Subject: rotary actuator for our turning stations

Hello,

We build pick-and-turn stations for a large appliance manufacturer. We need a pneumatic rotary vane actuator to turn grippers and swing small gates, 10,000 a year. Our customer reopens prices every year, so we must start at €75 each, end-position switches included, with room to come down.

It must give 1.8 N m at 0.5 MPa and 3.7 N m at 1.0 MPa. Our fitters set both ends of the swing with hand tools, for any swing from 0 to 240 degrees. Each end reports to our 24 V DC inputs through a 0.5 m lead with an M8 plug. Speed runs from 300 to 2,250 degrees a second, and the load brings up to 0.02 J into the stop. The shaft carries 2.5 kg, with 30 N across it and 25 N along it. Air is unlubricated, 0.15 to 1.0 MPa, with a proof pressure of 1.5 MPa, at 5 to 60 °C. Valve, throttles and emergency dump are ours.

Our brackets exist. They take a 16 h9 pilot, 2 mm high, and screws on a 42 mm square: M5 threads on one diagonal, 5.5 mm plain holes on the other, their screws put in from behind. Some stations bolt on from below instead, through two 5.5 mm holes 29 mm apart. The output shaft is 8 g6 and stands 22 mm beyond the mounting face, with a flat 1 mm deep and 12 mm long. The two M5 air ports face down, 14 mm apart and 35 mm behind the mounting face.

Behind that face there is room for 120 mm of length and 60 mm square, leads and hose fittings apart. Many units ride on a moving arm, so 500 g is the limit.

You make pneumatic components, so you know your own shop. Two limits: tooling is written off over 50,000 pieces, and assembly is by hand, without special sleeves for fitting seals.

Regards,
Purchasing, handling systems

## Design

**What the stations ask of it**

Three cases size the parts.
- Driving: 1.8 N m at 0.5 MPa, after friction.
- Standing on a stop at 1.0 MPa: 3.7 N m.
- Arriving at a stop with 0.02 J on top of that torque. I estimate a peak of 8.6 N m, to be tested.

**1. One vane, because the swing is 240 degrees**

Two vanes would nearly double the torque. But each would have under 180 degrees to move in, even if the stoppers between them had no width. One vane and one stopper with 45 degree wings leave 270 degrees, 15 to spare at each end.

**2. The bracket's screws set the bore**

The plain holes lie 29.7 mm from the axis, and an M5 head is 8.5 mm across. The heads therefore begin 25.4 mm out, and the body may be 50 mm in diameter at most. With M4 body screws on a 43 mm circle, a 35 mm bore leaves 1.85 mm of wall beside their holes.

With a 12 mm hub and a chamber 30 mm long, the torque is 0.5 × 30 × (35² − 12²) / 8 = 2,030 N mm. Seal drag is about 0.18 N m by estimate, which leaves 1.85 N m. A 32 mm bore of the same length gives 1.65 N m before friction and fails.

**3. Ball bearings, because air pushes the rotor sideways**

With the vane opposite the stopper, the side force at 1.0 MPa is 1.0 × 30 × (17.5 + 6) = 705 N. Plain bushes at a friction of 0.15 would lose 352 × 0.15 × 4 = 0.21 N m at 0.5 MPa, and the torque would fall below 1.8 N m.

Two 8 × 16 × 5 ball bearings with a static rating of 710 N carry it. I estimate 400 N on the front one when standing on a stop and 490 N on the rear one in a blow. The 30 N at the shaft's tip adds 49 N in front and 19 N behind.

**4. Two halves, one seam**

A tube with two end covers has two seams, and two locating fits between the bearings. Two cups have one of each. Each cup's chamber and seats are turned in one chucking, and two dowels line the cups up. Proof pressure parts them with 1.5 × 962 mm² = 1.4 kN; three M4 screws at 2.4 N m hold about 9 kN. The seam is closed by a film of flange sealant.

The seals cross this seam, so the bore's edge is only just broken there, 5 degrees over 0.3 mm. The lead-in is on the rubber, whose corners are ramped. Cones on the shaft spread the O-rings. This is how the unit closes without sleeves.

**5. Adjustable stops outside the chamber**

Stop screws reaching into the chamber move in a straight line and can't follow the vane round 240 degrees. So the stops stand behind the body. A steel lever on the shaft's rear flat meets two steel blocks, which slide along a curved slot in a cast ring.

The lever points the way of the vane, so the stop's reaction works against the air load on the rear bearing. Rubber wedges on the lever take the blow. At 1.8 N m they bear 1.8 / 0.015 = 120 N on about 61 mm², or 2.0 MPa. At 3.7 N m it is 4.0 MPa and in the blow 9.4, so the rubber's wear and bond are to be tested.

Two M3 screws and a retainer clamp the lever on the shaft's flat. A lever that slips lets the load run past its set end, and at 0.8 N m the screws would hold only 8.65 N m against the 8.6 blow. So they are of class 10.9 and tightened to 1.2 N m. That clamps with about 4,000 N and holds 4,000 × (2.64 + 0.15 × 4) = 12,960 N mm, or 13.0 N m; to be tested. In the blow one screw pulls with about 2,490 N and bends the retainer with 2,490 × (6.3 − 2.64) = 9,110 N mm. At 3 mm thick it would see 1,100 MPa, and toughened 42CrMo4 yields at about 900. At 3.5 mm it sees 810, only a tenth less, so the screws' real pull at 1.2 N m has to be measured.

Each block is clamped by one M5 screw at 8 N m, about 7.5 kN. Some 4 kN of that reaches the web's outer rim: 4,000 × 0.15 × 0.017 = 10 N m on each face, against 8.6. The ring passes the torque on through three M4 screws: 9,000 × 0.15 × 0.0215 = 29 N m by friction, with its lugs in the body's notches as a backup.

Four rubber bumpers in the stopper catch the vane at 270 degrees while the body is tested without the adjuster.

**6. The switches sit on a slim tower**

Switches on the 50 mm body would reach 25 + 9.7 = 34.7 mm from the axis, and only 30 mm is free at the sides. Behind the adjuster a resin tower 24 mm across is enough, with a magnet turning inside it. There the switches reach 23.3 mm. Each is clamped anywhere round a T-slot. No cable moves with the shaft.

**7. The plate carries the bracket's pattern**

The plate is a separate piece 9 mm thick, so the castings needn't carry the bracket's holes. Its socket fits over the front bearing's boss, which saves length. The body has six tapped holes, so the plate can be turned in 60 degree steps. In two of the six, the port pad blocks the screw of one plain hole.

**How each family is made**

- Body halves and stop ring: die-cast A380. Spread over 50,000 pieces, the tools cost less than milling notches, lugs and slot from bar. The castings need draft; chamber, seats, seam, stop track, ports and holes are cut. The halves are impregnated against pores. Zinc would add well over 100 g and break the mass limit.
- Vane shaft: forged 42CrMo4 with its blade, then turned, toughened and ground.
- Lever and stop blocks: investment-cast 42CrMo4, since their stepped shapes would need many cuts. One block serves both sides.
- Holding blocks: investment-cast stainless steel.
- Stopper, magnet lever, switch blocks and covers: moulded PBT-GF30.
- Seals and bumpers: moulded NBR. The vane seal and the lever's wedges are bonded on.
- Mounting plate: sawn and milled 6061, anodised.
- Back-up rings and coupling: turned. Retainers: stamped; the lever's is then drilled and toughened, since its holes are narrower than it is thick. Label: die-cut PET film.
- Bought: bearings, O-rings, dowels, magnet, insert, screws, lock washers, and switches with leads and plugs.

**Order of assembly**

1. Put a bearing, back-up ring and O-ring into each half, and the dowels into the front half.
2. Grease the bore and pass the shaft through the front half.
3. Fit seal and bumpers to the stopper and push it in beside the hub.
4. Print the sealant, close with the rear half and three screws. Prove at 1.5 MPa and leak-test.
5. Clamp the lever on the shaft, then fix the coupling while its set screw can be reached.
6. Fit the blocks to the ring, screw the ring on and set the angles.
7. Add magnet lever, base cover, holding blocks and end cover.
8. Clamp on the switches; add plate and label.

To reset the swing, the fitter takes out three screws, lifts off the tower with its switches and loosens the blocks. A switch that stands behind one of those screws must be moved aside first. That is slower than an outside adjuster, but the block screws stay covered.

**Check against the brief**

- 1.8 N m at 0.5 MPa: 1.85 by estimate, a thin margin; to be tested.
- 3.7 N m at 1.0 MPa: 4.05 before friction; to be tested.
- Swing 0 to 240 degrees, set with hand tools: met, with hex keys and a cross-head screwdriver; the slot allows 2 × (157.5 − 36) = 243 degrees.
- End signals, 24 V, 0.5 m leads, M8 plugs: met by the bought switches; switching points to be tested. The two cases can't stand closer than about 30 degrees, so separate signals at smaller swings are to be tested too. The smallest such swing has to be worked out from the switches' operating angle; below it, narrower switches are needed.
- 2,250 degrees a second: needs 159 cm³/s, or 32 m/s through the 2.5 mm port hole; to be tested. The 300 end depends on your throttles; to be tested.
- 0.02 J: to be tested. It allows a load of 2.6 × 10⁻⁵ kg m² at full speed and about 1.5 × 10⁻³ at 300 degrees a second.
- 2.5 kg, 30 N and 25 N: by estimate the worse bearing bears 490 + 19 = 509 N of its 710; to be tested. Full payload and full speed don't go together.
- Start at 0.15 MPa: 0.61 N m against an estimated 0.3 of breakaway; to be tested.
- Proof pressure, unlubricated air, 5 to 60 °C: to be tested. Every body is proved.
- Bracket, shaft and port sizes: met. Pilot 16 h9, 2 mm high; M5 and 5.5 mm holes on a 42 mm square; 5.5 mm cross holes 29 mm apart; shaft 8 g6, 22 mm out, flat 1 × 12 mm; M5 ports 14 mm apart, 26 + 9 = 35 mm back. A bracket below must stay clear of the port pad, which starts 23 mm behind the mounting face.
- Length 104.9 mm of 120, over the switches' lead bushes; section 52 mm square of 60: met.
- Mass: 450 g of 500, estimated.
- No seal sleeves: ramps and cones do their work, but the ramps start only 0.05 mm inside the bore; to be tested.
- €75: not costed, so still open; parts, tool shares and assembly time have to be added up before release. Die-cast housings, moulded covers and shared blocks serve it.

To settle before release (the model doesn't have this lock):
- Holding a load without air: missed. The load can turn the shaft; there is no brake. A gripper or gate that hangs off-centre would drop when you dump the air, so it needs a spring-applied lock on the station. The lock's torque and place have to be worked out with you, from each load's weight and how far off-centre it hangs.

Weak spots still open:
- The block retainer presses on the ring with 4,000 N / 23 mm² = 174 MPa, and A380 yields at about 160. Repeated setting will mark it and may loosen the block. It needs a larger bearing face or a steel track in the ring, to be worked out and then tested.
- The plate screws' holes leave 0.85 mm to the edge reliefs, and the base cover's leave about 1.2 mm to the rim. Both places are only clamped; tightening trials must show that neither cracks.

design.py (build123d, millimetres) builds the pieces and their assembly, and ends with product, the parts list, where each made piece names the folder of its shop programs. Its other words: bodies: what moves as one, the first standing still; joins: how the copies of a body hold; joints: a tree, each at 0 in the pose drawn; stops: copies that meet at the end of a range; cables: drawn only; order: each copy with the way it comes from, and how far; show: about six seconds of the product at work; stands: false if it is held, hung or bolted down; mounted: what a wall, door or bench holds; in_place: wound, tied or threaded where it sits; carries: the load of its use; yearly: how many are made in a year; spec: the ratings, loads, sizes and flows of such a product; drives: what moves each axis; tools: tool points with their payload. Part 1 of 2:

FILE: design.py
"""Single-vane pneumatic rotary actuator, size 30, with mounting plate, angle adjuster and switch unit.

Every piece is built with Z along the shaft, toward the rear, and X up; angles run clockwise from the top, seen from the output end.
"""
from math import cos, radians, sin, sqrt, tan

from build123d import *


FLIP, OUTWARD, INWARD = Rot(180, 0, 0), Rot(0, 90, 0), Rot(0, -90, 0)
SIDES = (1, -1)  # right and left, seen from the output end

# The stack; stations (_AT) are measured from the body's front face
BODY_D = 50
BODY_L = 40
SEAM_AT = 18.5
RING_L = 24.5
FLANGE_T = 5.5
END_AT = 95.5
BASE_AT = BODY_L + RING_L
REAR_L = BODY_L - SEAM_AT
BOLT_R = 43 / 2
SCREW_ANGLES = (0, 120, 240)
LUG_ANGLES = (60, 180, 300)
NOTCH_W, NOTCH_DEPTH, NOTCH_FLARE = 8, 5.5, 0.7
LUG_W = 7.6
JOINT_GAP = 0.3  # the lugs seat, the rims stand clear
EDGE = 0.3
CAST_DRAFT, CORE_DRAFT, RESIN_DRAFT = 0.7, 2, 0.6  # the round housings taper slightly
M5, M5_CORE, M5_CLEAR = 5, 4.2, 5.3  # clearance holes to ISO 273, fine
M4, M4_CORE, M4_CLEAR = 4, 3.3, 4.3
M3, M3_CORE, M3_CLEAR = 3, 2.5, 3.2

# Mounting plate
PLATE_W, PLATE_T, PLATE_CORNER = 52, 9, 3
RELIEF_W, RELIEF_DEPTH = 20, 1
RELIEF_CORNER = 1.7  # left by the end mill
PILOT_D, PILOT_H, PILOT_BORE, PILOT_ROOT = 16, 2, 11, 0.38  # pilot 16 h9
PILOT_PLAY = 0.03  # once anodised, the pilot lies in the middle of h9
SPOT_D, SPOT_DEPTH = 30, 0.2
CORNER_PITCH, CROSS_PITCH, MOUNT_HOLE = 42, 29, 5.5  # for M5 screws, ISO 273 medium
TAPPED_CORNERS = [(s * CORNER_PITCH / 2, -s * CORNER_PITCH / 2) for s in SIDES]
PLAIN_CORNERS = [(s * CORNER_PITCH / 2, s * CORNER_PITCH / 2) for s in SIDES]
PLATE_SCREW_ANGLES = (0, 180)
HEAD_NOTCH_W, HEAD_NOTCH_DEPTH = 9.4, 6.8
WASHER_D, WASHER_BORE, WASHER_T, WASHER_SPLIT = 8.8, 5.1, 1.6, 0.5  # DIN 7980, under the plate screws
SOCKET_D, SOCKET_DEPTH = 21, 7.4  # H7, takes the body's boss

# Vane body: 35 x 30 round a 12 hub sweeps 19.1 cm3 in 270 degrees and gives 2.03 N m at 0.5 MPa before friction
BORE_D, CHAMBER_L, CHAMBER_AT = 35, 30, 18
FRONT_DEPTH = CHAMBER_L / 2 + SEAM_AT - CHAMBER_AT
REAR_DEPTH = CHAMBER_L - FRONT_DEPTH
MOUTH_ANGLE, MOUTH_L = 5, 0.3  # the bore's edge at the seam is only just broken, since both lips seal across it
LEAD_IN, LEAD_IN_L = 15, 0.5  # degrees and length, for bearings, back-up rings and seals
BOSS_D, FRONT_BOSS_H, REAR_BOSS_H = SOCKET_D - 0.04, 7.2, 3.2  # the bosses hold the bearings, inside plate and adjuster
SHAFT_HOLE = 8.5
# 688A ZZ, static rating 710 N, width 0/-0.04: each bears 400 N at 1.0 MPa, and 490 N at most in a blow on a stop
BEARING_D, BEARING_W, BEARING_ROOM = 16, 5, 0.05
SHOULDER_D, SHOULDER_RELIEF = 14, 0.2  # touches the outer ring only
# The back-up ring is pressed on to a step of its own, wet with sealant, and ends flush with the end wall within 0.02
BACKUP_D, BACKUP_L, BACKUP_PRESS, BACKUP_BORE = 18, 4, 0.03, 10.2
GLAND_D, GLAND_L, GLAND_WALL, CORD = 12.6, 2, 0.8, 1.5  # a closed groove, 13% squeeze
SEAT_DEPTH = BACKUP_L + BEARING_ROOM + BEARING_W  # from the end wall
MOUNT_THREAD_L, RING_THREAD_L, TAP_ROOM = 9.4, 12, 1.3  # both stop short of the seam
CORING_R, CORING_DEPTH = (11, 15.5), 3  # evens the rear wall
DOWEL_D, DOWEL_L, DOWEL_ANGLES = 3, 8, (90, 270)
DOWEL_PRESS, DOWEL_SLIP, DOWEL_HOLE_L = 2.98, 3.02, 5
PAD_W, PAD_FROM, PAD_TO, PAD_H, PAD_LEAN = 24, 14, 34.5, 25, 8
PORT_AT, PORT_PITCH = 26, 14  # two ports M5 x 0.8 on the underside
PORT_THREAD_L, PORT_DRILL_L, ORIFICE_D = 4.8, 6.2, 2.5

# Vane shaft; its origin is the middle of the vane
SHAFT_D, SHAFT_PLAY, SHAFT_OUT = 8, 0.01, 22  # both ends 8 g6
FLAT_DEPTH, FLAT_L = 1, 12
TIP_CHAMFER, CENTRE_D = 0.5, 2.5
SHAFT_REAR, REAR_FLAT_L = 14, 10.5  # the rear flat faces away from the vane
HUB_D, JOURNAL_D, END_FLOAT = 12, 10, 0.05
CONE_D, CONE_ANGLE = 9.2, 20  # leads the O-ring on to the journal, from under its fitted bore of 9.6
VANE_T, VANE_ROOT_R = 4, 5
SEAL_GAP = 1.5  # filled by rubber between steel or resin and the chamber's walls
# Lips of 65 Shore A press with 0.8 N/mm at most; greased (friction 0.15), all seals together drag 0.18 N m
LIP_BASE, LIP_W, LIP_SQUEEZE = 3, 0.3, 0.2  # 12% squeeze
HUB_LIP_H = 0.7
RAMP_UNDER = 0.05  # the lips' corners ramp down to just inside the bore
RAMP_NOSE = 0.15  # at 45 degrees; finds the bore's mouth, and is pressed flat by the end wall
VANE_L, VANE_R = CHAMBER_L - 2 * SEAL_GAP, BORE_D / 2 - SEAL_GAP
TIP_Z, TAIL_Z = -(CHAMBER_AT + PLATE_T + SHAFT_OUT), BODY_L + SHAFT_REAR - CHAMBER_AT
JOURNAL_Z = CHAMBER_L / 2 + BACKUP_L + BEARING_ROOM - END_FLOAT / 2
FLAT_X = SHAFT_D / 2 - FLAT_DEPTH
VANE_SWING, SWING = 270, 240
VANE_ANGLE = 55
TAIL_ANGLE = VANE_ANGLE + 180

# Stopper, its seal and its bumpers
STOPPER_PLAY, HUB_PLAY = 0.15, 0.4
STOPPER_SETBACK, WING_T, WING_TOP, WEB_T = 3.2, 2, 14, 4.2
PEG_X, PEG_PITCH, PEG_D, PEG_L = 13, 9.6, 4.3, 2  # any two pegs bear the 345 N of 1.0 MPa
PEG_HOLE, PEG_HOLE_L, PEG_CHAMFER = 4.5, 2.2, 0.2
POCKET_L, POCKET_PITCH = 11.2, 12.8
WINDOW_Y, WINDOW_L = (4.3, 7.3), 8.4  # two bumpers of 90 Shore A in each wing
BUMPER_HEEL_Y = (2.8, 5)  # where a bumper bears on the bore, clear of the port
GROOVE_W, FRAME_W, FRAME_LIP_H, FRAME_SQUEEZE, FRAME_STRETCH = 1.9, 1.5, 1, 0.25, 0.15  # 65 Shore A, 14% squeeze
WING_ANGLE = (360 - VANE_SWING) / 2

# Angle adjuster. The lever's arm points the way of the vane, so that the stop's reaction takes air load off the rear bearing.
RING_BORE, RING_HOLE = 36.5, 14
WEB_FRONT, RING_WEB_T, WEB_DRAFT = 14.6, 3, 3  # both faces turned and left bare
SLOT_R, SLOT_W = 13.25, 5.3
OVERTRAVEL = 1.5  # degrees that each stop can be set beyond the full swing
CROWN_FLOOR = RING_L - NOTCH_DEPTH
WEB_REAR = WEB_FRONT + RING_WEB_T
BASE_THREAD_L, BASE_DRILL_L = 10, 12
LEVER_AT = BODY_L + SHAFT_REAR - REAR_FLAT_L
LEVER_T, LEVER_W, LEVER_BACK, LEVER_CORNER, LEVER_BORE = 5.5, 18.4, 7.5, 2, 8.1
LEVER_SEAT_X = (LEVER_BORE - SHAFT_D) / 2  # the clamp draws the shaft against the back of the bore
CLAMP_GAP, CLAMP_PITCH, RETAINER_T = 0.6, 12.6, 3.5  # a retainer of 3 would bend under its screws
ARM_W, ARM_R, ARM_ROOT, ARM_BLEND = 7, 11.7, 3, 1  # the arm tapers from the hub into the paddle, with a radius at each end
PADDLE_T, PADDLE_L, PADDLE_R, PADDLE_FROM = 2.8, 13.6, (11.2, 17.7), -2.9  # the arm's broad end
PADDLE_ROOTS = (1, 2)  # radii from the arm's front and rear face into the paddle; the front one clears the body's boss
PADDLE_NOTCH_W, PADDLE_NOTCH_L = 2.5, 2  # the rubber runs through
CUSHION_R, CUSHION_L, CUSHION_ARC = (12, 17.2), 13, 27  # bonded wedges of 90 Shore A
BLOCK_ANGLE = 24  # either side of the bottom at full swing
BLOCK_ARC = 360 - SWING - 2 * BLOCK_ANGLE - CUSHION_ARC
# A block may be clamped askew, with a corner of its back on the ring's bore; coupling and lever screws still pass inside it
BLOCK_R = (7.5, 12.2, 18.1)  # foot, nose and back
FOOT_W = 3  # at its tip; the foot tapers from the nose's corners, clear of the paddle's root
BLOCK_L, FOOT_L, BLOCK_THREAD_L = 14.2, 5.2, 6.5
SHOE_W, SHOE_T, SHOE_HOLE = 9.1, 1.9, 5.1  # block retainer, passes inside the ring screws' heads
COUPLING_D, COUPLING_HEAD_L, COUPLING_GRIP, COUPLING_BORE = 13, 8, 4.8, 8.02
COUPLING_AT, ROTOR_AT = BODY_L + SHAFT_REAR - COUPLING_GRIP, 77.5
COUPLING_L = ROTOR_AT - COUPLING_AT
STEM_FLAT_L, COUPLING_SCREW_Z, COUPLING_SCREW_L = 9, 2.5, 3

# Switch unit
WALL, ROOT, RESIN_PLAY = 2, 0.6, 0.2  # wall, inside radius and play of the mouldings
TOWER_D, NECK_D = 24, 14
GROOVE_AT, TRACK_W = 86.5, 3.5
TRACK_R, TRACK_UNDERCUT = 10.3, 2  # the groove is a T-slot
POCKET_W, POCKET_DEPTH = 10, 3.5
SPIGOT_D, SPIGOT_H, COVER_PILOT, COVER_BOSS_D, COVER_BOSS_L = 7, 1, 2.5, 6.4, 7
COVER_AT = GROOVE_AT + TRACK_W
COVER_D, COVER_LIP_L, COVER_FACE_D, COVER_BEVEL = 25, 2.3, 21.5, 1.2
COVER_RIBS, COVER_RIB_D = 60, 0.6
COVER_HUB_D, COVER_CBORE, COVER_CBORE_L = 10.6, 6.6, 2.4
ROTOR_D, ROTOR_GRIP, POST_D, POST_H = 14, 8, 6.2, 4.3  # magnet lever
ROTOR_SCREW_L, ROTOR_BOSS_R, ROTOR_BOSS_W, ROTOR_BOSS_X = 6, 9.2, 8, 8.8  # the boss is twice its insert across
INSERT_D, INSERT_L = 4, 4  # brass heat-set insert M3, carries the set screw's thread
MAGNET_D, MAGNET_L, MAGNET_R = 4, 3, 6.2
NUT_T, NUT_W, NUT_ARC = 2.8, 7, 60  # holding block
KEY_W, KEY_Y, KEY_TIP, KEY_PLAY = 2.4, (2.5, 3.9), 8.4, 0.2  # two prongs of the switch block key the holding block
CLAMP_AT = GROOVE_AT + TRACK_W / 2
HOLDER_AT, HOLDER_L, HOLDER_ANGLES = 78, 15.5, (41, -37)
HOLDER_TOP, HOLDER_WAIST, HOLDER_FOOT = (19.8, 5.2), (17.6, 6.1), (11, 2.7)  # height and half width
HOLDER_CBORE, HOLDER_SEAT, HOLDER_HOLE, HOLDER_SCREW = 5.6, 15.5, 2.9, 2.5
HOLDER_RIM, HOLDER_POCKET = 1.4, (16.9, 3.8)
HOLDER_CORE, HOLDER_CORE_TOP, KEY_ROOT = (3.4, 5), 14, 15.3  # the core stays 1.5 d from the tab screw's axis
TAB_SCREW_R = 17.4
TAB_PILOT, TAB_PILOT_L, TAB_LEAD_IN = 1.9, 5.6, 0.2  # 0.86 d, for a thread-forming screw in glass-filled resin
SWITCH_OFFSET = 32
SWITCH_L, SWITCH_W, SWITCH_R = 17.8, 7.2, (12.7, 20.4, 22.4)  # underside, case top, lid top
TAB_T, TAB_R, TAB_ARC, TAB_SLOT_W, TAB_SLOT_ARC = 1.2, (13.5, 20.2), 49, 2.4, 16
LEAD_D, LEAD_R, BUSH_D, BUSH_L = 3.4, 19, 5.6, 1.3
HOOD_Z, LAMP_Z, LID_GROOVE_Z = 5.5, 7.6, 15.3
PLUG_D, PLUG_L = 10, 30
LABEL_AT, LABEL_W, LABEL_ARC, LABEL_T = 3, 11, 88, 0.1


def polar(radius, angle):
    return radius * cos(radians(angle)), radius * sin(radians(angle))


def bolt_points(angles):
    return [polar(BOLT_R, a) for a in angles]


def slope(length, angle):
    return length * tan(radians(angle))


def section(points, plane=Plane.XZ):
    """A closed outline; on Plane.XZ it is a half section (radius, z) to revolve. A third number rounds that corner."""
    with BuildSketch(plane, mode=Mode.PRIVATE) as sketch:
        with BuildLine():
            Polyline([p[:2] for p in points], close=True)
        make_face()
        for x, y, radius in (p for p in points if len(p) == 3):
            fillet(sketch.vertices().sort_by_distance((x, y, 0))[0], radius)
    return sketch.sketch


def rim_slots(z, width, angles):
    """Round-ended slots from the bolt circle out through the rim."""
    with BuildSketch(Plane.XY.offset(z), mode=Mode.PRIVATE) as sketch:
        with Locations([Rot(0, 0, a) * Pos(BOLT_R + width / 2, 0) for a in angles]):
            SlotCenterToCenter(width, width)
    return sketch.sketch


def sector(radii, start, end, z=0, corner=0):
    """Part of a ring between two angles."""
    steps = [start + (end - start) * k / 4 for k in range(5)]
    with BuildSketch(Plane.XY.offset(z), mode=Mode.PRIVATE) as sketch:
        Circle(radii[1])
        Circle(radii[0], mode=Mode.SUBTRACT)
        Polygon((0, 0), *[polar(2 * radii[1], a) for a in steps], align=None, mode=Mode.INTERSECT)
        if corner:
            fillet(sketch.vertices().filter_by(lambda v: abs(v.Y) > corner), corner)
    return sketch.sketch


def slot_band(width):
    """Inner and outer radius of a band on the stop screws' circle."""
    return SLOT_R - width / 2, SLOT_R + width / 2


def plate_outline():
    """A square with cut corners and a relief in each edge."""
    half = PLATE_W / 2
    with BuildSketch(mode=Mode.PRIVATE) as sketch:
        Rectangle(PLATE_W, PLATE_W)
        chamfer(sketch.vertices(), PLATE_CORNER)
        with PolarLocations(half - RELIEF_DEPTH / 2, 4):
            Trapezoid(RELIEF_W, RELIEF_DEPTH, 45, rotation=90, mode=Mode.SUBTRACT)
        corners = sketch.vertices().group_by(lambda v: round(Vector(v).length, 3))
        fillet(corners[0], RELIEF_CORNER)
        fillet(sketch.vertices().filter_by(lambda v: max(abs(v.X), abs(v.Y)) > half - 0.01), 0.5)
    return sketch.sketch


def make_mounting_plate():
    with BuildPart() as plate:
        extrude(plate_outline(), PLATE_T)
        Cylinder(SPOT_D / 2, 2 * SPOT_DEPTH, mode=Mode.SUBTRACT)
        with BuildSketch(Plane.XY.offset(-PILOT_H)):
            Circle((PILOT_D - PILOT_PLAY) / 2)
        extrude(amount=PILOT_H + SPOT_DEPTH)
        fillet(plate.edges().filter_by(GeomType.CIRCLE).filter_by_position(Axis.Z, SPOT_DEPTH / 2, PILOT_H).sort_by(SortBy.RADIUS)[0], PILOT_ROOT)
        with Locations((0, 0, PLATE_T)):
            CounterBoreHole(PILOT_BORE / 2, SOCKET_D / 2, SOCKET_DEPTH)
        ends = plate.faces().sort_by(Axis.Z)
        chamfer(ends[0].edges() + ends[-1].inner_wires()[0].edges(), EDGE)
        extrude(rim_slots(0, HEAD_NOTCH_W, PLATE_SCREW_ANGLES), HEAD_NOTCH_DEPTH, mode=Mode.SUBTRACT)
        with Locations(bolt_points(PLATE_SCREW_ANGLES)):
            Hole(M5_CLEAR / 2)
        for corners, size in ((TAPPED_CORNERS, M5), (PLAIN_CORNERS, MOUNT_HOLE)):
            with Locations(corners), Locations(FLIP, Pos(0, 0, PLATE_T)):
                CounterSinkHole(size / 2, size / 2 + EDGE, PLATE_T, 90)
        with Locations(Plane.YZ.offset(PLATE_W / 2)), Locations([(s * CROSS_PITCH / 2, PLATE_T / 2) for s in SIDES]):
            CounterSinkHole(MOUNT_HOLE / 2, MOUNT_HOLE / 2 + EDGE, PLATE_W, 90)
    return plate.part


def chamber_wall(depth):
    """From the seam inward, as (radius, depth): the bore and its end wall."""
    bore = BORE_D / 2
    return [(bore + slope(MOUTH_L, MOUTH_ANGLE), 0), (bore, MOUTH_L), (bore, depth)]


def seat_wall(depth):
    """From the end wall inward: the back-up ring's seat and step, the bearing's seat and shoulder."""
    step, floor = depth + BACKUP_L, depth + SEAT_DEPTH
    return [(BACKUP_D / 2, depth), (BACKUP_D / 2, step), (BEARING_D / 2 + slope(LEAD_IN_L, LEAD_IN), step), (BEARING_D / 2, step + LEAD_IN_L),
            (BEARING_D / 2, floor), (SHOULDER_D / 2, floor), (SHOULDER_D / 2, floor + SHOULDER_RELIEF), (SHAFT_HOLE / 2, floor + SHOULDER_RELIEF)]


def half_section(length, depth, boss, way):
    """A body half from the seam outward: chamber, seats and boss."""
    # The finely turned seam faces close without a gasket, on a printed film of anaerobic flange sealant. Only the three body screws
    # cross the seam; the land beside them, where they press hardest, is 1.7 wide. Each half is resin-impregnated once cut
    rim, end = BODY_D / 2, BODY_D / 2 - slope(length, CAST_DRAFT)
    outside = [(SHAFT_HOLE / 2, length + boss), (BOSS_D / 2 - EDGE, length + boss), (BOSS_D / 2, length + boss - EDGE), (BOSS_D / 2, length),
               (end - EDGE, length), (end, length - EDGE), (rim - slope(EDGE / 2, CAST_DRAFT), EDGE / 2), (rim - EDGE / 2, 0)]
    return section([(r, way * z) for r, z in chamber_wall(depth) + seat_wall(depth) + outside])


def pad_outline(stock=0):
    """The port pad under the body, at the seam."""
    with BuildSketch(mode=Mode.PRIVATE) as sketch:
        with Locations((5 - PAD_H, 0)):
            Trapezoid(PAD_W + 2 * slope(5, PAD_LEAN), 5 + stock, 90 - PAD_LEAN, rotation=90, align=(Align.CENTER, Align.MIN))
        fillet(sketch.vertices().group_by(Axis.X)[0], 0.5)
    return sketch.sketch


NOTCH_STEPS = ((NOTCH_DEPTH, CORE_DRAFT), (NOTCH_FLARE, 45))  # depth and side angle of a notch and of its flared mouth
PEG_POINTS = [(-PEG_X, s * PEG_PITCH / 2) for s in SIDES]
PORT_POINTS = [(-PAD_H, s * PORT_PITCH / 2, PORT_AT - SEAM_AT) for s in SIDES]


def make_front_body():
    """Origin at the seam."""
    with BuildPart() as body:
        revolve(half_section(SEAM_AT, FRONT_DEPTH, FRONT_BOSS_H, -1), Axis.Z)
        extrude(pad_outline(), PAD_FROM - SEAM_AT, taper=CAST_DRAFT)
        with Locations(bolt_points(SCREW_ANGLES)):
            CounterSinkHole(M4 / 2, M4_CLEAR / 2, SEAM_AT, 90)
        with Locations([Pos(x, y, -SEAM_AT) * FLIP for x, y in bolt_points(SCREW_ANGLES + LUG_ANGLES)]):
            CounterBoreHole(M5_CORE / 2, M5 / 2, MOUNT_THREAD_L, MOUNT_THREAD_L + TAP_ROOM)
        with Locations(bolt_points(DOWEL_ANGLES)):
            CounterSinkHole(DOWEL_PRESS / 2, DOWEL_D / 2 + EDGE, DOWEL_HOLE_L, 90)
        with Locations(Plane.XY.offset(-FRONT_DEPTH)), Locations(PEG_POINTS):
            Hole(PEG_HOLE / 2, PEG_HOLE_L)
            Cone(PEG_HOLE / 2 - PEG_CHAMFER, PEG_HOLE / 2 + PEG_CHAMFER, 2 * PEG_CHAMFER, align=(Align.CENTER, Align.CENTER, Align.MAX), mode=Mode.SUBTRACT)
    return body.part


def coring_section():
    with BuildSketch(Plane.XZ, mode=Mode.PRIVATE) as sketch:
        with Locations((sum(CORING_R) / 2, REAR_L - CORING_DEPTH / 2)):
            Trapezoid(CORING_R[1] - CORING_R[0], CORING_DEPTH, 82, rotation=180)
        fillet(sketch.vertices().group_by(Axis.Y)[0], 1.5)
    return sketch.sketch


def make_rear_body():
    """Origin at the seam."""
    floor = REAR_L - NOTCH_DEPTH
    with BuildPart() as body:
        revolve(half_section(REAR_L, REAR_DEPTH, REAR_BOSS_H, 1), Axis.Z)
        extrude(pad_outline(stock=1), PAD_TO - SEAM_AT, taper=CAST_DRAFT)
        split(bisect_by=Plane.YZ.offset(-PAD_H))
        for depth, flare in NOTCH_STEPS:
            extrude(rim_slots(REAR_L - depth, NOTCH_W, SCREW_ANGLES + LUG_ANGLES), depth, taper=-flare, mode=Mode.SUBTRACT)
        revolve(coring_section(), Axis.Z, mode=Mode.SUBTRACT)
        with Locations(bolt_points(SCREW_ANGLES)):
            Hole(M4_CLEAR / 2)
        with Locations(Plane.XY.offset(floor)), Locations(bolt_points(LUG_ANGLES)):
            CounterBoreHole(M4_CORE / 2, M4 / 2, RING_THREAD_L, RING_THREAD_L + TAP_ROOM)
        with Locations(bolt_points(DOWEL_ANGLES)), Locations(FLIP):
            CounterSinkHole(DOWEL_SLIP / 2, DOWEL_D / 2 + EDGE, DOWEL_HOLE_L, 90)
        with Locations(Plane.XY.offset(REAR_DEPTH)), Locations(PEG_POINTS), Locations(FLIP):
            Hole(PEG_HOLE / 2, PEG_HOLE_L)
            Cone(PEG_HOLE / 2 - PEG_CHAMFER, PEG_HOLE / 2 + PEG_CHAMFER, 2 * PEG_CHAMFER, align=(Align.CENTER, Align.CENTER, Align.MAX), mode=Mode.SUBTRACT)
        with Locations([Pos(p) * INWARD for p in PORT_POINTS]):
            Hole(M5 / 2, PORT_THREAD_L)
            Hole(M5_CORE / 2, PORT_DRILL_L)
            Hole(ORIFICE_D / 2, PAD_H / 2)
    return body.part


def vane_outline():
    """Hub and blade, seen along the shaft."""
    with BuildSketch(mode=Mode.PRIVATE) as sketch:
        Circle(HUB_D / 2)
        Rectangle(VANE_R, VANE_T, align=(Align.MIN, Align.CENTER))
        fillet(sketch.vertices().filter_by_position(Axis.X, 0, HUB_D / 2), VANE_ROOT_R)
    return sketch.sketch


def make_vane_shaft():
    r, centre = (SHAFT_D - SHAFT_PLAY) / 2, slope(CENTRE_D / 2, 60)
    journal, shoulder, cone = JOURNAL_D / 2, CONE_D / 2, slope((JOURNAL_D - CONE_D) / 2, 90 - CONE_ANGLE)
    with BuildPart() as shaft:
        revolve(section([(0, TIP_Z + centre), (CENTRE_D / 2, TIP_Z), (r - TIP_CHAMFER, TIP_Z), (r, TIP_Z + TIP_CHAMFER), (r, -JOURNAL_Z),
                         (shoulder, -JOURNAL_Z), (journal, cone - JOURNAL_Z), (journal, JOURNAL_Z - cone), (shoulder, JOURNAL_Z),
                         (r, JOURNAL_Z), (r, TAIL_Z - TIP_CHAMFER), (r - TIP_CHAMFER, TAIL_Z), (CENTRE_D / 2, TAIL_Z), (0, TAIL_Z - centre)]), Axis.Z)
        extrude(vane_outline(), VANE_L / 2, both=True)
        output_flat = [(FLAT_X, TIP_Z), (FLAT_X, TIP_Z + FLAT_L), (FLAT_X + r, TIP_Z + FLAT_L + r), (FLAT_X + r, TIP_Z)]
        extrude(section(output_flat), r, both=True, mode=Mode.SUBTRACT)
        with Locations((-FLAT_X, 0, TAIL_Z)):
            Box(r, SHAFT_D, REAR_FLAT_L, align=(Align.MAX, Align.CENTER, Align.MAX), mode=Mode.SUBTRACT)
    return shaft.part


def lip_section(start, end, base, height, plane):
    """A strip whose two ends narrow to a lip's crest."""
    side = [(start, LIP_W / 2), (start + height, base / 2), (end - height, base / 2), (end, LIP_W / 2)]
    return section(side + [(x, -y) for x, y in side[::-1]], plane)


def seal_outline(start, end, squeeze):
    """A seal seen from the side. Its corners ramp down, so that bore and hub lead it in, and still fill the chamber's corners."""
    half, drop = CHAMBER_L / 2 + squeeze, squeeze + RAMP_UNDER
    ramp, foot = slope(drop, 90 - LEAD_IN), drop - slope(RAMP_NOSE, LEAD_IN)
    corner = [(0, half - ramp), (foot, half - RAMP_NOSE), (foot + RAMP_NOSE, half)]
    rear = [(start + x, z) for x, z in corner] + [(end - x, z) for x, z in corner[::-1]]
    return section(rear + [(x, -z) for x, z in rear[::-1]])


def make_vane_seal():
    """A lip on the blade's three edges that runs on round the rim of both hub ends; drawn free, into the walls that it presses on."""
    tip, half, height = BORE_D / 2 + LIP_SQUEEZE, CHAMBER_L / 2 + LIP_SQUEEZE, SEAL_GAP + LIP_SQUEEZE
    hollow = [(0, half), (HUB_D / 2 - LIP_W, half), (JOURNAL_D / 2, half - HUB_LIP_H)]
    with BuildPart() as seal:
        extrude(seal_outline(0, tip, LIP_SQUEEZE), LIP_BASE, both=True)
        extrude(lip_section(0, tip, LIP_BASE, height, Plane.XY), half, both=True, mode=Mode.INTERSECT)
        extrude(lip_section(-half, half, LIP_BASE, height, Plane.ZY), tip, both=True, mode=Mode.INTERSECT)
        Cylinder(HUB_D / 2, 2 * half)
        Box(2 * VANE_R, BORE_D, VANE_L, mode=Mode.SUBTRACT)
        revolve(section(hollow + [(r, -z) for r, z in hollow[::-1]]), Axis.Z, mode=Mode.SUBTRACT)
    return seal.part


def wing_x(y, setback):
    """Height of a stopper face that stands back from the vane's middle plane at the end of its swing."""
    return y / tan(radians(WING_ANGLE)) + setback / sin(radians(WING_ANGLE))


def make_stopper(milled=True):
    """X points from the shaft to the ports: a grooved web with two ribbed wings."""
    outer, length, floor = BORE_D / 2 - STOPPER_PLAY, CHAMBER_L - 2 * STOPPER_PLAY, STOPPER_SETBACK + WING_T
    tip = slope(PEG_X - wing_x(0, STOPPER_SETBACK), WING_ANGLE)
    brim = slope(WING_TOP - wing_x(0, floor), WING_ANGLE)
    parting = Plane.YZ.offset(PEG_X)
    with BuildPart() as pockets:
        with BuildSketch(Plane.YZ.offset(BORE_D / 2)):
            with GridLocations(WEB_T + tip, POCKET_PITCH, 2, 2):
                RectangleRounded(tip, POCKET_L, 0.6)
        extrude(amount=-BORE_D / 3, taper=RESIN_DRAFT)
        floors = [(wing_x(0, floor), 0), (WING_TOP, brim), (WING_TOP, outer), (0, outer), (0, -outer), (WING_TOP, -outer), (WING_TOP, -brim)]
        extrude(section(floors, Plane.XY), length, both=True, mode=Mode.SUBTRACT)
    with BuildPart() as stopper:
        with BuildSketch(parting):
            Rectangle(2 * tip, length)
        extrude(amount=tip, both=True, taper=RESIN_DRAFT)
        with BuildSketch():
            Polygon((wing_x(0, STOPPER_SETBACK), 0), *[(wing_x(outer, STOPPER_SETBACK), s * outer) for s in (-1, 1)], align=None)
            Circle(outer, mode=Mode.INTERSECT)
            Circle(HUB_D / 2 + HUB_PLAY, mode=Mode.SUBTRACT)
            with Locations((HUB_D / 2, 0), (BORE_D / 2, 0)):
                Rectangle(2 * SEAL_GAP, GROOVE_W, mode=Mode.SUBTRACT)
        extrude(amount=length, both=True, mode=Mode.INTERSECT)
        add(pockets.part, mode=Mode.SUBTRACT)
        with BuildSketch(parting):
            with GridLocations(sum(WINDOW_Y), POCKET_PITCH, 2, 2):
                Rectangle(WINDOW_Y[1] - WINDOW_Y[0], WINDOW_L)
        extrude(amount=tip, both=True, mode=Mode.SUBTRACT)
        with Locations([(-x, y) for x, y in PEG_POINTS]), Locations((0, 0, length / 2), (0, 0, -length / 2)):
            Cylinder(PEG_D / 2, 2 * PEG_L)
        ends = stopper.edges().group_by(Axis.Z)
        chamfer(ends[0] + ends[-1], EDGE)
        if milled:  # the seal's groove across both ends is cut, so that no parting line crosses its seat
            with BuildSketch(parting):
                with GridLocations(0, CHAMBER_L, 1, 2):
                    Rectangle(GROOVE_W, 2 * SEAL_GAP)
            extrude(amount=tip, both=True, mode=Mode.SUBTRACT)
    return stopper.part


def make_stopper_seal():
    """A lipped frame stretched round the stopper; drawn free, into bore, end walls and hub."""
    start, end, half = HUB_D / 2 - FRAME_SQUEEZE, BORE_D / 2 + FRAME_SQUEEZE, CHAMBER_L / 2 + FRAME_SQUEEZE
    with BuildPart() as seal:
        extrude(seal_outline(start, end, FRAME_SQUEEZE), FRAME_W, both=True)
        extrude(lip_section(start, end, FRAME_W, FRAME_LIP_H, Plane.XY), half, both=True, mode=Mode.INTERSECT)
        extrude(lip_section(-half, half, FRAME_W, FRAME_LIP_H, Plane.ZY), end, both=True, mode=Mode.INTERSECT)
        with Locations(((start + end) / 2, 0)):
            Box((BORE_D - HUB_D) / 2 - 2 * SEAL_GAP, 2 * FRAME_W, VANE_L - FRAME_STRETCH, mode=Mode.SUBTRACT)
    return seal.part


def make_inner_bumper():
    """Its nose stands through the stopper's wing; its head is shut in between wing and bore."""
    near, far = WINDOW_Y
    root, floor = BUMPER_HEEL_Y[0], STOPPER_SETBACK + WING_T
    heel = [(sqrt((BORE_D / 2 - STOPPER_PLAY) ** 2 - y ** 2), y) for y in BUMPER_HEEL_Y]
    brim = slope(WING_TOP - wing_x(0, floor), WING_ANGLE)
    with BuildPart() as bumper:
        head = [(wing_x(root, floor), root), *heel, (WING_TOP, far), (WING_TOP, brim)]
        extrude(section(head, Plane.XY), POCKET_L / 2 - STOPPER_PLAY, both=True)
        nose = [(wing_x(near, VANE_T / 2), near), (WING_TOP, near), (WING_TOP, far), (wing_x(far, VANE_T / 2), far)]
        extrude(section(nose, Plane.XY), WINDOW_L / 2, both=True)
    return bumper.part


def make_backup_ring():
    """z = 0 lies flush with the chamber's end wall and is the unbroken track of the hub's lip; the O-ring's groove lies behind it."""
    r, bore, relief = (BACKUP_D + BACKUP_PRESS) / 2, BACKUP_BORE / 2, GLAND_L + 2 * GLAND_WALL
    gland = [(bore, GLAND_WALL + GLAND_L), (GLAND_D / 2, GLAND_WALL + GLAND_L), (GLAND_D / 2, GLAND_WALL), (bore, GLAND_WALL)]
    with BuildPart() as ring:
        revolve(section([(bore + slope(EDGE, 30), 0), (r, 0), (r, BACKUP_L - LEAD_IN_L), (r - slope(LEAD_IN_L, LEAD_IN), BACKUP_L),
                         (SHOULDER_D / 2, BACKUP_L), (SHOULDER_D / 2, relief), (bore, relief), *gland, (bore, EDGE)]), Axis.Z)
    return ring.part


def make_stopper_ring(drilled=True):
    """Origin on the body's rear face."""
    rim, rear, bore = BODY_D / 2, BODY_D / 2 - slope(RING_L, CAST_DRAFT), RING_BORE / 2
    with BuildPart() as ring:
        with BuildSketch(Plane.XY.offset(JOINT_GAP)):
            Circle(BODY_D)
        extrude(amount=RING_L)
        extrude(rim_slots(-NOTCH_DEPTH, LUG_W, LUG_ANGLES), NOTCH_DEPTH + JOINT_GAP, taper=-CORE_DRAFT)
        revolve(section([(bore, -NOTCH_DEPTH), (rim - slope(NOTCH_DEPTH, CORE_DRAFT), -NOTCH_DEPTH), (rim, JOINT_GAP), (rear, RING_L - EDGE),
                         (rear - EDGE, RING_L), (bore + slope(RING_L - WEB_REAR, 2 * CORE_DRAFT), RING_L), (bore, WEB_REAR),
                         (RING_HOLE / 2, WEB_REAR), (RING_HOLE / 2 + slope(RING_WEB_T, WEB_DRAFT), WEB_FRONT), (bore, WEB_FRONT)]),
                Axis.Z, mode=Mode.INTERSECT)
        for depth, flare in NOTCH_STEPS:
            extrude(crown_outline(RING_L - depth), depth, taper=-flare, mode=Mode.SUBTRACT)
        extrude(slot_outline(WEB_FRONT), RING_WEB_T, taper=-WEB_DRAFT, mode=Mode.SUBTRACT)
        if drilled:
            with Locations(bolt_points(LUG_ANGLES)):
                Hole(M4_CLEAR / 2)
            with Locations(Plane.XY.offset(CROWN_FLOOR)), Locations(bolt_points(SCREW_ANGLES)):
                CounterBoreHole(M4_CORE / 2, M4 / 2, BASE_THREAD_L, BASE_DRILL_L)
    return ring.part


def slot_outline(z):
    """The curved slot along which both stops' screws slide."""
    reach = 180 - BLOCK_ANGLE + OVERTRAVEL
    with BuildSketch(Plane.XY.offset(z), mode=Mode.PRIVATE) as sketch:
        with BuildLine(mode=Mode.PRIVATE):
            track = CenterArc((0, 0), SLOT_R, -reach, 2 * reach)
        SlotArc(track, SLOT_W)
    return sketch.sketch


def crown_outline(z):
    """Six gaps in the ring's rear rim, for its own screws and the base cover's lugs."""
    with BuildSketch(Plane.XY.offset(z), mode=Mode.PRIVATE) as sketch:
        with PolarLocations(BOLT_R, 6):
            Rectangle(NOTCH_W + 1, NOTCH_W)
    return sketch.sketch


def paddle_outline():
    """The broad end of the lever's arm, seen from the side, with a notch in each edge."""
    with BuildSketch(Plane.XZ, mode=Mode.PRIVATE) as sketch:
        with Locations((-sum(PADDLE_R) / 2, PADDLE_FROM + PADDLE_L / 2)):
            Rectangle(PADDLE_R[1] - PADDLE_R[0], PADDLE_L)
            with GridLocations(0, PADDLE_L, 1, 2):
                SlotOverall(2 * PADDLE_NOTCH_L, PADDLE_NOTCH_W, rotation=90, mode=Mode.SUBTRACT)
    return sketch.sketch


def make_stopper_lever(drilled=True):
    """The shaft's flat stands proud of the open side, so that the retainer clamps it."""
    face, heel = FLAT_X - CLAMP_GAP, -PADDLE_R[0]
    side = [(face, LEVER_W / 2), (-LEVER_BACK, LEVER_W / 2, LEVER_CORNER), (-LEVER_BACK, ARM_W / 2, ARM_ROOT),
            (-ARM_R, PADDLE_T / 2, ARM_BLEND), (-PADDLE_R[1], PADDLE_T / 2)]
    with BuildPart() as lever:
        extrude(paddle_outline(), LEVER_W / 2, both=True)
        with Locations((heel, 0)):
            Box(face - heel, LEVER_W, LEVER_T, align=(Align.MIN, Align.CENTER, Align.MIN))
        for z, radius in zip((0, LEVER_T), PADDLE_ROOTS):
            fillet(lever.edges().filter_by(Axis.Y).sort_by_distance((heel, 0, z))[0], radius)
        extrude(section(side + [(x, -y, *radius) for x, y, *radius in side[::-1]], Plane.XY), PADDLE_L, both=True, mode=Mode.INTERSECT)
        with Locations((LEVER_SEAT_X, 0)):
            Hole(LEVER_BORE / 2)
        if drilled:
            with Locations(Plane.YZ), Locations([(s * CLAMP_PITCH / 2, LEVER_T / 2) for s in SIDES]):
                Hole(M3 / 2)
    return lever.part


def make_lever_retainer():
    with BuildPart() as retainer:
        with BuildSketch():
            RectangleRounded(LEVER_T, LEVER_W, 1.6)
            with GridLocations(0, CLAMP_PITCH, 1, 2):
                Circle(M3_CLEAR / 2, mode=Mode.SUBTRACT)
        extrude(amount=RETAINER_T)
    return retainer.part


def make_lever_bumper():
    """Two wedges moulded on to the lever's paddle and joined through its notches; their faces are radial, so they squash evenly."""
    side = [(-r, slope(r, CUSHION_ARC / 2), 0.3) for r in CUSHION_R]
    with BuildPart() as bumper:
        extrude(section(side + [(x, -y, radius) for x, y, radius in side[::-1]], Plane.XY.offset(PADDLE_FROM + PADDLE_L / 2)), CUSHION_L / 2, both=True)
        extrude(paddle_outline(), PADDLE_T / 2, both=True, mode=Mode.SUBTRACT)
    return bumper.part


def make_stop_block(drilled=True):
    """Its milled sole, z = 0, bears on the ring's web. Each radial flank is larger than the bumper that strikes it."""
    foot, nose, back = BLOCK_R
    side = [(foot, FOOT_W / 2, 0.4), polar(nose, BLOCK_ARC / 2), polar((nose + back) / 2, BLOCK_ARC / 2)]
    with BuildPart() as block:
        extrude(section(side + [(x, -y, *radius) for x, y, *radius in side[::-1]], Plane.XY), FOOT_L, dir=(0, 0, -1))
        extrude(sector((nose, back), -BLOCK_ARC / 2, BLOCK_ARC / 2, corner=0.4), -BLOCK_L)
        if drilled:
            with Locations((SLOT_R, 0)):
                CounterBoreHole(M5_CORE / 2, M5 / 2, BLOCK_THREAD_L, BLOCK_THREAD_L + TAP_ROOM)
    return block.part


def make_block_retainer():
    """It fits the screw closely, so that the short shank ties it to the block; the ring's bore keeps it from spinning while loose."""
    with BuildPart() as retainer:
        with BuildSketch():
            add(sector(slot_band(SHOE_W), -BLOCK_ARC / 2, BLOCK_ARC / 2, corner=1))
            with Locations((SLOT_R, 0)):
                Circle(SHOE_HOLE / 2, mode=Mode.SUBTRACT)
        extrude(amount=SHOE_T)
    return retainer.part


def make_coupling():
    """Repeats the rear shaft end behind the adjuster."""
    with BuildPart() as coupling:
        revolve(section([(0, COUPLING_GRIP), (COUPLING_BORE / 2, COUPLING_GRIP), (COUPLING_BORE / 2, 0), (COUPLING_D / 2, 0),
                         (COUPLING_D / 2, COUPLING_HEAD_L), (SHAFT_D / 2, COUPLING_HEAD_L), (SHAFT_D / 2, COUPLING_L), (0, COUPLING_L)]), Axis.Z)
        rims = coupling.edges().filter_by(GeomType.CIRCLE).group_by(Axis.Z)
        chamfer(rims[0] + rims[-1], EDGE)
        with Locations((FLAT_X, 0, COUPLING_L)):
            Box(SHAFT_D, SHAFT_D, STEM_FLAT_L, align=(Align.MIN, Align.CENTER, Align.MAX), mode=Mode.SUBTRACT)
        with Locations(Pos(COUPLING_D / 2, 0, COUPLING_SCREW_Z) * OUTWARD):
            Hole(M3 / 2, COUPLING_D / 2)
    return coupling.part


def make_magnet_lever():
    """z = 0 rests on the coupling's end; the magnet stands on the side of the flat, opposite the vane."""
    with BuildPart() as lever:
        with BuildSketch():
            Rectangle(ROTOR_BOSS_X, ROTOR_BOSS_W, align=(Align.MIN, Align.CENTER))
            Circle(ROTOR_BOSS_R, mode=Mode.INTERSECT)
            Circle(ROTOR_D / 2)
        extrude(amount=-ROTOR_GRIP, taper=RESIN_DRAFT)
        with BuildSketch():
            Circle(ROTOR_D / 2)
        extrude(amount=WALL, taper=RESIN_DRAFT)
        with BuildSketch():
            with Locations((MAGNET_R, 0)):
                Circle(POST_D / 2)
        extrude(amount=POST_H, taper=RESIN_DRAFT)
        with BuildSketch():
            Circle((SHAFT_D + RESIN_PLAY) / 2)
            with Locations((FLAT_X + RESIN_PLAY / 2, 0)):
                Rectangle(SHAFT_D, SHAFT_D, align=(Align.MIN, Align.CENTER), mode=Mode.SUBTRACT)
        extrude(amount=-ROTOR_GRIP, mode=Mode.SUBTRACT)
        with Locations((MAGNET_R, 0, POST_H)):
            Hole((MAGNET_D + RESIN_PLAY) / 2, MAGNET_L)
        with Locations(Pos(ROTOR_BOSS_X, 0, -ROTOR_GRIP / 2) * OUTWARD):
            Hole(INSERT_D / 2, ROTOR_BOSS_X)
    return lever.part


def make_base_cover():
    """Flange, tower and neck as one shell; origin on the ring's rear face."""
    rim, tower, neck = BODY_D / 2, TOWER_D / 2, NECK_D / 2
    lip, top = GROOVE_AT - BASE_AT, COVER_AT - BASE_AT
    deck, lean, short = lip - TRACK_UNDERCUT, slope(lip - FLANGE_T, RESIN_DRAFT), slope(COVER_BOSS_L, RESIN_DRAFT)
    floor = FLANGE_T - POCKET_DEPTH
    outside = [(rim + WALL, JOINT_GAP), (rim + WALL, FLANGE_T), (tower + lean, FLANGE_T, ROOT), (tower, lip), (TRACK_R, lip), (TRACK_R, deck),
               (neck, deck, ROOT), (neck - short, top)]
    spigot = [(SPIGOT_D / 2, top), (SPIGOT_D / 2, top + SPIGOT_H - EDGE), (SPIGOT_D / 2 - EDGE, top + SPIGOT_H), (COVER_PILOT / 2, top + SPIGOT_H),
              (COVER_PILOT / 2, top - COVER_BOSS_L), (COVER_BOSS_D / 2 - short, top - COVER_BOSS_L)]
    inside = [(COVER_BOSS_D / 2, top - WALL, ROOT), (neck - WALL - short, top - WALL, ROOT), (neck - WALL, deck - WALL, ROOT),
              (tower - WALL, deck - WALL, ROOT), (tower - WALL + lean, FLANGE_T - WALL, WALL), (rim - WALL - short, FLANGE_T - WALL, ROOT),
              (rim - WALL, JOINT_GAP)]
    with BuildPart() as cover:
        revolve(section(outside + spigot + inside), Axis.Z)
        # Screw bosses and lugs, trimmed with the flange to its drafted rim
        extrude(rim_slots(JOINT_GAP, POCKET_W + 1.5 * WALL, SCREW_ANGLES), FLANGE_T - WALL, taper=-CORE_DRAFT)
        extrude(rim_slots(-NOTCH_DEPTH, LUG_W, SCREW_ANGLES), NOTCH_DEPTH + JOINT_GAP, taper=-CORE_DRAFT)
        revolve(section([(RING_BORE / 2 + short, -NOTCH_DEPTH), (rim - slope(NOTCH_DEPTH, CORE_DRAFT), -NOTCH_DEPTH), (rim, JOINT_GAP),
                         (rim - short, FLANGE_T - EDGE), (rim - short - 2 * EDGE, FLANGE_T + EDGE), (rim - WALL, BODY_D), (0, BODY_D),
                         (0, JOINT_GAP), (RING_BORE / 2, JOINT_GAP)]), Axis.Z, mode=Mode.INTERSECT)
        extrude(rim_slots(floor, POCKET_W, SCREW_ANGLES), POCKET_DEPTH, taper=-CORE_DRAFT, mode=Mode.SUBTRACT)
        with Locations(bolt_points(SCREW_ANGLES)):
            Hole(M4_CLEAR / 2)
    return cover.part


def make_end_cover():
    """Its lip is the rear side of the tower's T-slot."""
    length, r = END_AT - COVER_AT, COVER_D / 2
    with BuildPart() as cover:
        revolve(section([(TRACK_R, 0), (TOWER_D / 2, 0), (TOWER_D / 2, COVER_LIP_L), (r, COVER_LIP_L), (r, length - COVER_BEVEL),
                         (COVER_FACE_D / 2, length), (0, length), (0, 0), (COVER_HUB_D / 2 - EDGE, 0), (COVER_HUB_D / 2, length - WALL, ROOT),
                         (TRACK_R, length - WALL, 2 * ROOT)]), Axis.Z)
        with BuildSketch(Plane.XY.offset(COVER_LIP_L)):
            with PolarLocations(r, COVER_RIBS, 180 / COVER_RIBS):
                Circle(COVER_RIB_D / 2)
        extrude(amount=length, mode=Mode.SUBTRACT)
        Hole((SPIGOT_D + RESIN_PLAY) / 2, SPIGOT_H + RESIN_PLAY)
        with Locations((0, 0, length)):
            CounterBoreHole(M3_CLEAR / 2, COVER_CBORE / 2, COVER_CBORE_L)
    return cover.part


def make_holding_block(drilled=True):
    """A curved nut that bears under both lips of the T-slot; its forked ends take the switch block's prongs."""
    with BuildPart() as nut:
        extrude(sector((TRACK_R - NUT_T, TRACK_R), -NUT_ARC / 2, NUT_ARC / 2, corner=0.5), NUT_W / 2, both=True)
        with BuildSketch(Plane.YZ), GridLocations(2 * (KEY_Y[0] - KEY_PLAY) + NUT_W, 0, 2, 1):
            RectangleRounded(NUT_W, KEY_W + 2 * KEY_PLAY, EDGE)
        extrude(amount=TRACK_R, mode=Mode.SUBTRACT)
        if drilled:
            with Locations(Plane.YZ.offset(TRACK_R)):
                Hole(HOLDER_SCREW / 2)
    return nut.part

def make_switch_block():
    """A saddle on the tower; X points outward, z = 0 is the face that carries the switch's tab."""
    side = [HOLDER_FOOT, HOLDER_WAIST, HOLDER_TOP]
    ceiling, wall = HOLDER_POCKET
    with BuildPart() as block:
        with BuildSketch(Plane.YZ.offset(HOLDER_WAIST[0])):
            Rectangle(TOWER_D, HOLDER_L, align=(Align.CENTER, Align.MIN))
        extrude(amount=TOWER_D / 3, both=True, taper=RESIN_DRAFT)
        extrude(section(side + [(x, -y) for x, y in side[::-1]], Plane.XY), 2 * HOLDER_L, both=True, mode=Mode.INTERSECT)
        Hole(TOWER_D / 2 + slope(HOLDER_L / 4, RESIN_DRAFT), 2 * HOLDER_L)
        with Locations((0, 0, HOLDER_L)):
            Hole(COVER_D / 2 + EDGE, HOLDER_AT + HOLDER_L - COVER_AT - COVER_LIP_L + EDGE)
        with BuildSketch(Plane.YZ.offset(KEY_TIP)):
            with Locations((0, CLAMP_AT - HOLDER_AT)), GridLocations(sum(KEY_Y), 0, 2, 1):
                Rectangle(KEY_Y[1] - KEY_Y[0], KEY_W)
        extrude(amount=KEY_ROOT - KEY_TIP, taper=-RESIN_DRAFT)
        with BuildSketch(Plane.YZ.offset(ceiling)):
            with Locations((0, HOLDER_L / 2)), GridLocations(3 * wall, 0, 2, 1):
                Rectangle(wall, HOLDER_L - 2 * HOLDER_RIM)
        extrude(amount=-TOWER_D / 3, taper=-RESIN_DRAFT, mode=Mode.SUBTRACT)
        with BuildSketch(Plane.YZ.offset(HOLDER_CORE_TOP)):
            with Locations((0, HOLDER_RIM)):
                RectangleRounded(*HOLDER_CORE, 0.6, align=(Align.CENTER, Align.MIN))
        extrude(amount=-TOWER_D / 3, taper=-RESIN_DRAFT, mode=Mode.SUBTRACT)
        with Locations(Pos(HOLDER_TOP[0], 0, CLAMP_AT - HOLDER_AT) * OUTWARD):
            CounterBoreHole(HOLDER_HOLE / 2, HOLDER_CBORE / 2, HOLDER_TOP[0] - HOLDER_SEAT)
        with Locations(Pos(TAB_SCREW_R, 0) * FLIP):
            CounterSinkHole(TAB_PILOT / 2, TAB_PILOT / 2 + TAB_LEAD_IN, TAB_PILOT_L, 90)
    return block.part


def make_label():
    """Blank silver film, as it lies on the front body; origin at the seam."""
    edges = [(BODY_D / 2 - slope(SEAM_AT - at, CAST_DRAFT), at - SEAM_AT) for at in (LABEL_AT, LABEL_AT + LABEL_W)]
    with BuildPart() as label:
        revolve(section(edges + [(r + LABEL_T, z) for r, z in edges[::-1]]), Axis.Z, LABEL_ARC)
    return label.part


# Bought parts
def make_switch_case(hand):
    """The potted case with its slotted tab; z = 0 is the tab's bearing face."""
    under, top, _ = SWITCH_R
    with BuildPart() as case:
        with Locations((under, 0, -TAB_T)):
            Box(top - under, SWITCH_W, SWITCH_L, align=(Align.MIN, Align.CENTER, Align.MIN))
        fillet(case.edges().filter_by(Axis.Z).group_by(Axis.X)[0], 1)
        with BuildSketch():
            add(sector(TAB_R, *sorted((0, -hand * TAB_ARC))))
            with BuildLine(mode=Mode.PRIVATE):
                track = CenterArc((0, 0), TAB_SCREW_R, -hand * SWITCH_OFFSET - TAB_SLOT_ARC / 2, TAB_SLOT_ARC)
            SlotArc(track, TAB_SLOT_W, mode=Mode.SUBTRACT)
        extrude(amount=-TAB_T)
    return case.part


def make_switch_lid():
    """The switch's lid with its latch, lamp hood, lamp window, grip groove and lead bush."""
    _, under, top = SWITCH_R
    rear = SWITCH_L - TAB_T
    with BuildPart() as lid:
        with Locations((under, 0)):
            Box(top - under, SWITCH_W, rear, align=(Align.MIN, Align.CENTER, Align.MIN))
            fillet(lid.edges().group_by(Axis.X)[-1], 0.5)
            Box(1.5, 4, TAB_T, align=(Align.MIN, Align.CENTER, Align.MAX))
        with BuildSketch(Plane.YZ.offset(top)):
            with Locations((0, HOOD_Z)):
                Rectangle(4, 2.8)
        extrude(amount=0.9, taper=15)
        with BuildSketch(Plane.YZ.offset(top)):
            with Locations((0, LAMP_Z)):
                Rectangle(3.6, 1.2)
            with Locations((0, LID_GROOVE_Z)):
                Rectangle(4.6, 0.5)
        extrude(amount=-0.4, mode=Mode.SUBTRACT)
        with BuildSketch(Plane.XY.offset(rear)), Locations((LEAD_R, 0)):
            Circle(BUSH_D / 2)
            Circle(LEAD_D / 2, mode=Mode.SUBTRACT)
        extrude(amount=BUSH_L)
        fillet(lid.faces().sort_by(Axis.Z)[-1].outer_wire().edges(), 0.4)
    return lid.part


def make_plug():
    # M8 plug to IEC 61076-2-104; the lead enters at z = 0
    r = PLUG_D / 2
    with BuildPart() as plug:
        revolve(section([(0, 0), (2.5, 0), (3, 7), (4.5, 9), (4.5, 18), (r, 18), (r, 24), (4, 24), (4, PLUG_L), (3, PLUG_L), (3, 24), (0, 24)]), Axis.Z)
        with BuildSketch(Plane.XY.offset(24)):
            with PolarLocations(1.7, 3, angular_range=270):
                Circle(0.5)
        extrude(amount=5)
    return plug.part


def make_bearing_outer():
    with BuildPart() as ring:
        revolve(section([(7, 0), (BEARING_D / 2, 0), (BEARING_D / 2, BEARING_W), (7, BEARING_W), (7, BEARING_W - 0.3),
                         (5.35, BEARING_W - 0.3), (5.35, 0.3), (7, 0.3)]), Axis.Z)
        chamfer(ring.edges().filter_by(GeomType.CIRCLE).group_by(SortBy.RADIUS)[-1], 0.2)
    return ring.part


def make_bearing_inner():
    with BuildPart() as ring:
        with BuildSketch():
            Circle(5.3)
            Circle(SHAFT_D / 2, mode=Mode.SUBTRACT)
        extrude(amount=BEARING_W)
        chamfer(ring.edges().filter_by(GeomType.CIRCLE).group_by(SortBy.RADIUS)[0], 0.2)
    return ring.part


def make_lock_washer():
    """Drawn pressed flat."""
    with BuildPart() as washer:
        with BuildSketch():
            Circle(WASHER_D / 2)
            Circle(WASHER_BORE / 2, mode=Mode.SUBTRACT)
            Rectangle(WASHER_D, WASHER_SPLIT, align=(Align.MIN, Align.CENTER), mode=Mode.SUBTRACT)
        extrude(amount=WASHER_T)
    return washer.part


def make_o_ring():
    with BuildPart() as ring:
        Torus((JOURNAL_D + CORD) / 2, CORD / 2)
    return ring.part


def make_pin(d, length):
    with BuildPart() as pin:
        Cylinder(d / 2, length, align=(Align.CENTER, Align.CENTER, Align.MIN))
        chamfer(pin.edges().filter_by(GeomType.CIRCLE), 0.2)
    return pin.part


def make_cap_screw(d, length, head_d, key, flutes=0):
    with BuildPart() as screw:
        revolve(section([(0, -length), (0.38 * d, -length), (d / 2, 0.12 * d - length), (d / 2, 0), (head_d / 2, 0), (head_d / 2, d), (0, d)]), Axis.Z)
        fillet(screw.edges().group_by(Axis.Z)[-1].filter_by(GeomType.CIRCLE), d / 10)
        with BuildSketch(Plane.XY.offset(d)):
            RegularPolygon(key / 2, 6, major_radius=False)
        extrude(amount=-0.55 * d, mode=Mode.SUBTRACT)
        if flutes:
            with BuildSketch(), PolarLocations(head_d / 2, flutes, 180 / flutes):
                Rectangle(0.25, 0.25, rotation=45)
            extrude(amount=0.8 * d, mode=Mode.SUBTRACT)
    return screw.part


def make_dome_screw(d, length, head_d, head_h, key=0):
    """A pan head with a cross recess, or with a key size a button head."""
    r, rim = head_d / 2, head_h * (0.2 if key else 0.45)
    with BuildPart() as screw:
        with BuildSketch(Plane.XZ):
            with BuildLine():
                Polyline((0.55 * r, head_h), (0, head_h), (0, -length), (0.38 * d, -length), (d / 2, 0.12 * d - length), (d / 2, 0), (r, 0), (r, rim))
                RadiusArc((0.55 * r, head_h), (r, rim), 0.7 * r)
            make_face()
        revolve(axis=Axis.Z)
        with BuildSketch(Plane.XY.offset(head_h)):
            if key:
                RegularPolygon(key / 2, 6, major_radius=False)
            else:
                Rectangle(1.2 * r, 0.3 * r)
                Rectangle(0.3 * r, 1.2 * r)
        extrude(amount=-0.6 * head_h, mode=Mode.SUBTRACT)
    return screw.part


def make_insert():
    with BuildPart() as insert:
        with BuildSketch():
            Circle(INSERT_D / 2)
            Circle(M3 / 2, mode=Mode.SUBTRACT)
        extrude(amount=-INSERT_L)
    return insert.part


def make_set_screw(length):
    with BuildPart() as screw:
        Cylinder(M3 / 2, length, align=(Align.CENTER, Align.CENTER, Align.MAX))
        chamfer(screw.edges().sort_by(Axis.Z)[0], 0.36)
        with BuildSketch():
            RegularPolygon(0.75, 6, major_radius=False)
        extrude(amount=-1.5, mode=Mode.SUBTRACT)
    return screw.part


# Places in the product: the shaft lies along +x, and the plate stands on the floor
AXIS_H = PLATE_W / 2
AXIS = Plane((0, 0, AXIS_H), x_dir=(0, 0, 1), z_dir=(1, 0, 0)).location
STOP_ANGLES = [s * (180 - BLOCK_ANGLE) for s in SIDES]
SWITCH_ANGLES = [a + s * SWITCH_OFFSET for a, s in zip(HOLDER_ANGLES, SIDES)]
LEAD_LOOPS = [[((112, -14, 26), (0.85, 0.3, -0.4)), ((124.5, -3, 14), (0, 0.8, -0.6)), ((112, 8, 7), (-1, 0.25, 0))],  # place and heading
              [((110, 16, 30), (1, -0.1, -0.35)), ((125, 17, 16), (0.1, 0.25, -1)), ((112, 29, 2), (-1, 0.6, 0))]]
PLUG_PLACES = [(66, 32, PLUG_D / 2), (72, 46, PLUG_D / 2)]


def at(station, angle=0, radius=0, aside=0):
    return AXIS * Rot(0, 0, angle) * Pos(radius, aside, station)


def spot(*place):
    return [round(v, 3) for v in at(*place).position]


def outward(angle):
    return [0, -sin(radians(angle)), cos(radians(angle))]


if __name__ == "__main__":
    bearing_outer, bearing_inner, backup_ring, o_ring = make_bearing_outer(), make_bearing_inner(), make_backup_ring(), make_o_ring()
    inner_bumper, stop_block, block_retainer = make_inner_bumper(), make_stop_block(), make_block_retainer()
    holding_block, switch_block, switch_lid, plug = make_holding_block(), make_switch_block(), make_switch_lid(), make_plug()
    dowel = make_pin(DOWEL_D, DOWEL_L)
    plate_screw, plate_washer = make_cap_screw(M5, 12, 8.5, 4, flutes=30), make_lock_washer()
    body_screw, ring_screw, block_screw = make_cap_screw(M4, 25, 7, 3), make_cap_screw(M4, 35, 7, 3), make_cap_screw(M5, 10, 8.5, 4)
    lever_screw, base_screw = make_dome_screw(M3, 10, 5.7, 1.65, key=2), make_dome_screw(M4, 16, 7, 2.6)
    holder_screw, switch_screw = make_dome_screw(HOLDER_SCREW, 8, 5, 2.1), make_dome_screw(2.2, 6, 4.4, 1.6)
    ends = [at(CHAMBER_AT) * turn * Pos(0, 0, CHAMBER_L / 2) for turn in (FLIP, Rot())]
    assembly = Compound(children=[
        at(SEAM_AT) * make_front_body(),  # Front body-1
        at(SEAM_AT) * make_rear_body(),  # Rear body-1
        at(-PLATE_T) * make_mounting_plate(),  # Mounting plate-1
        *[at(HEAD_NOTCH_DEPTH - PLATE_T, a, BOLT_R) * FLIP * plate_washer for a in PLATE_SCREW_ANGLES],  # Plate washer
        *[at(HEAD_NOTCH_DEPTH - PLATE_T - WASHER_T, a, BOLT_R) * FLIP * plate_screw for a in PLATE_SCREW_ANGLES],  # Plate screw
        *[at(BODY_L - NOTCH_DEPTH, a, BOLT_R) * body_screw for a in SCREW_ANGLES],  # Body screw
        *[at(SEAM_AT - DOWEL_L / 2, a, BOLT_R) * dowel for a in DOWEL_ANGLES],  # Dowel
        at(SEAM_AT, -LABEL_ARC / 2) * make_label(),  # Label-1
        at(CHAMBER_AT, VANE_ANGLE) * make_vane_shaft(),  # Vane shaft-1
        at(CHAMBER_AT, VANE_ANGLE) * make_vane_seal(),  # Vane seal-1
        *[end * Pos(0, 0, BACKUP_L + BEARING_ROOM) * bearing_outer for end in ends],  # Bearing outer ring
        *[end * Pos(0, 0, BACKUP_L + BEARING_ROOM) * bearing_inner for end in ends],  # Bearing inner ring
        *[end * backup_ring for end in ends],  # Backup ring
        *[end * Pos(0, 0, GLAND_WALL + GLAND_L / 2) * o_ring for end in ends],  # Shaft O-ring
        at(CHAMBER_AT, 180) * make_stopper(),  # Stopper-1
        at(CHAMBER_AT, 180) * make_stopper_seal(),  # Stopper seal-1
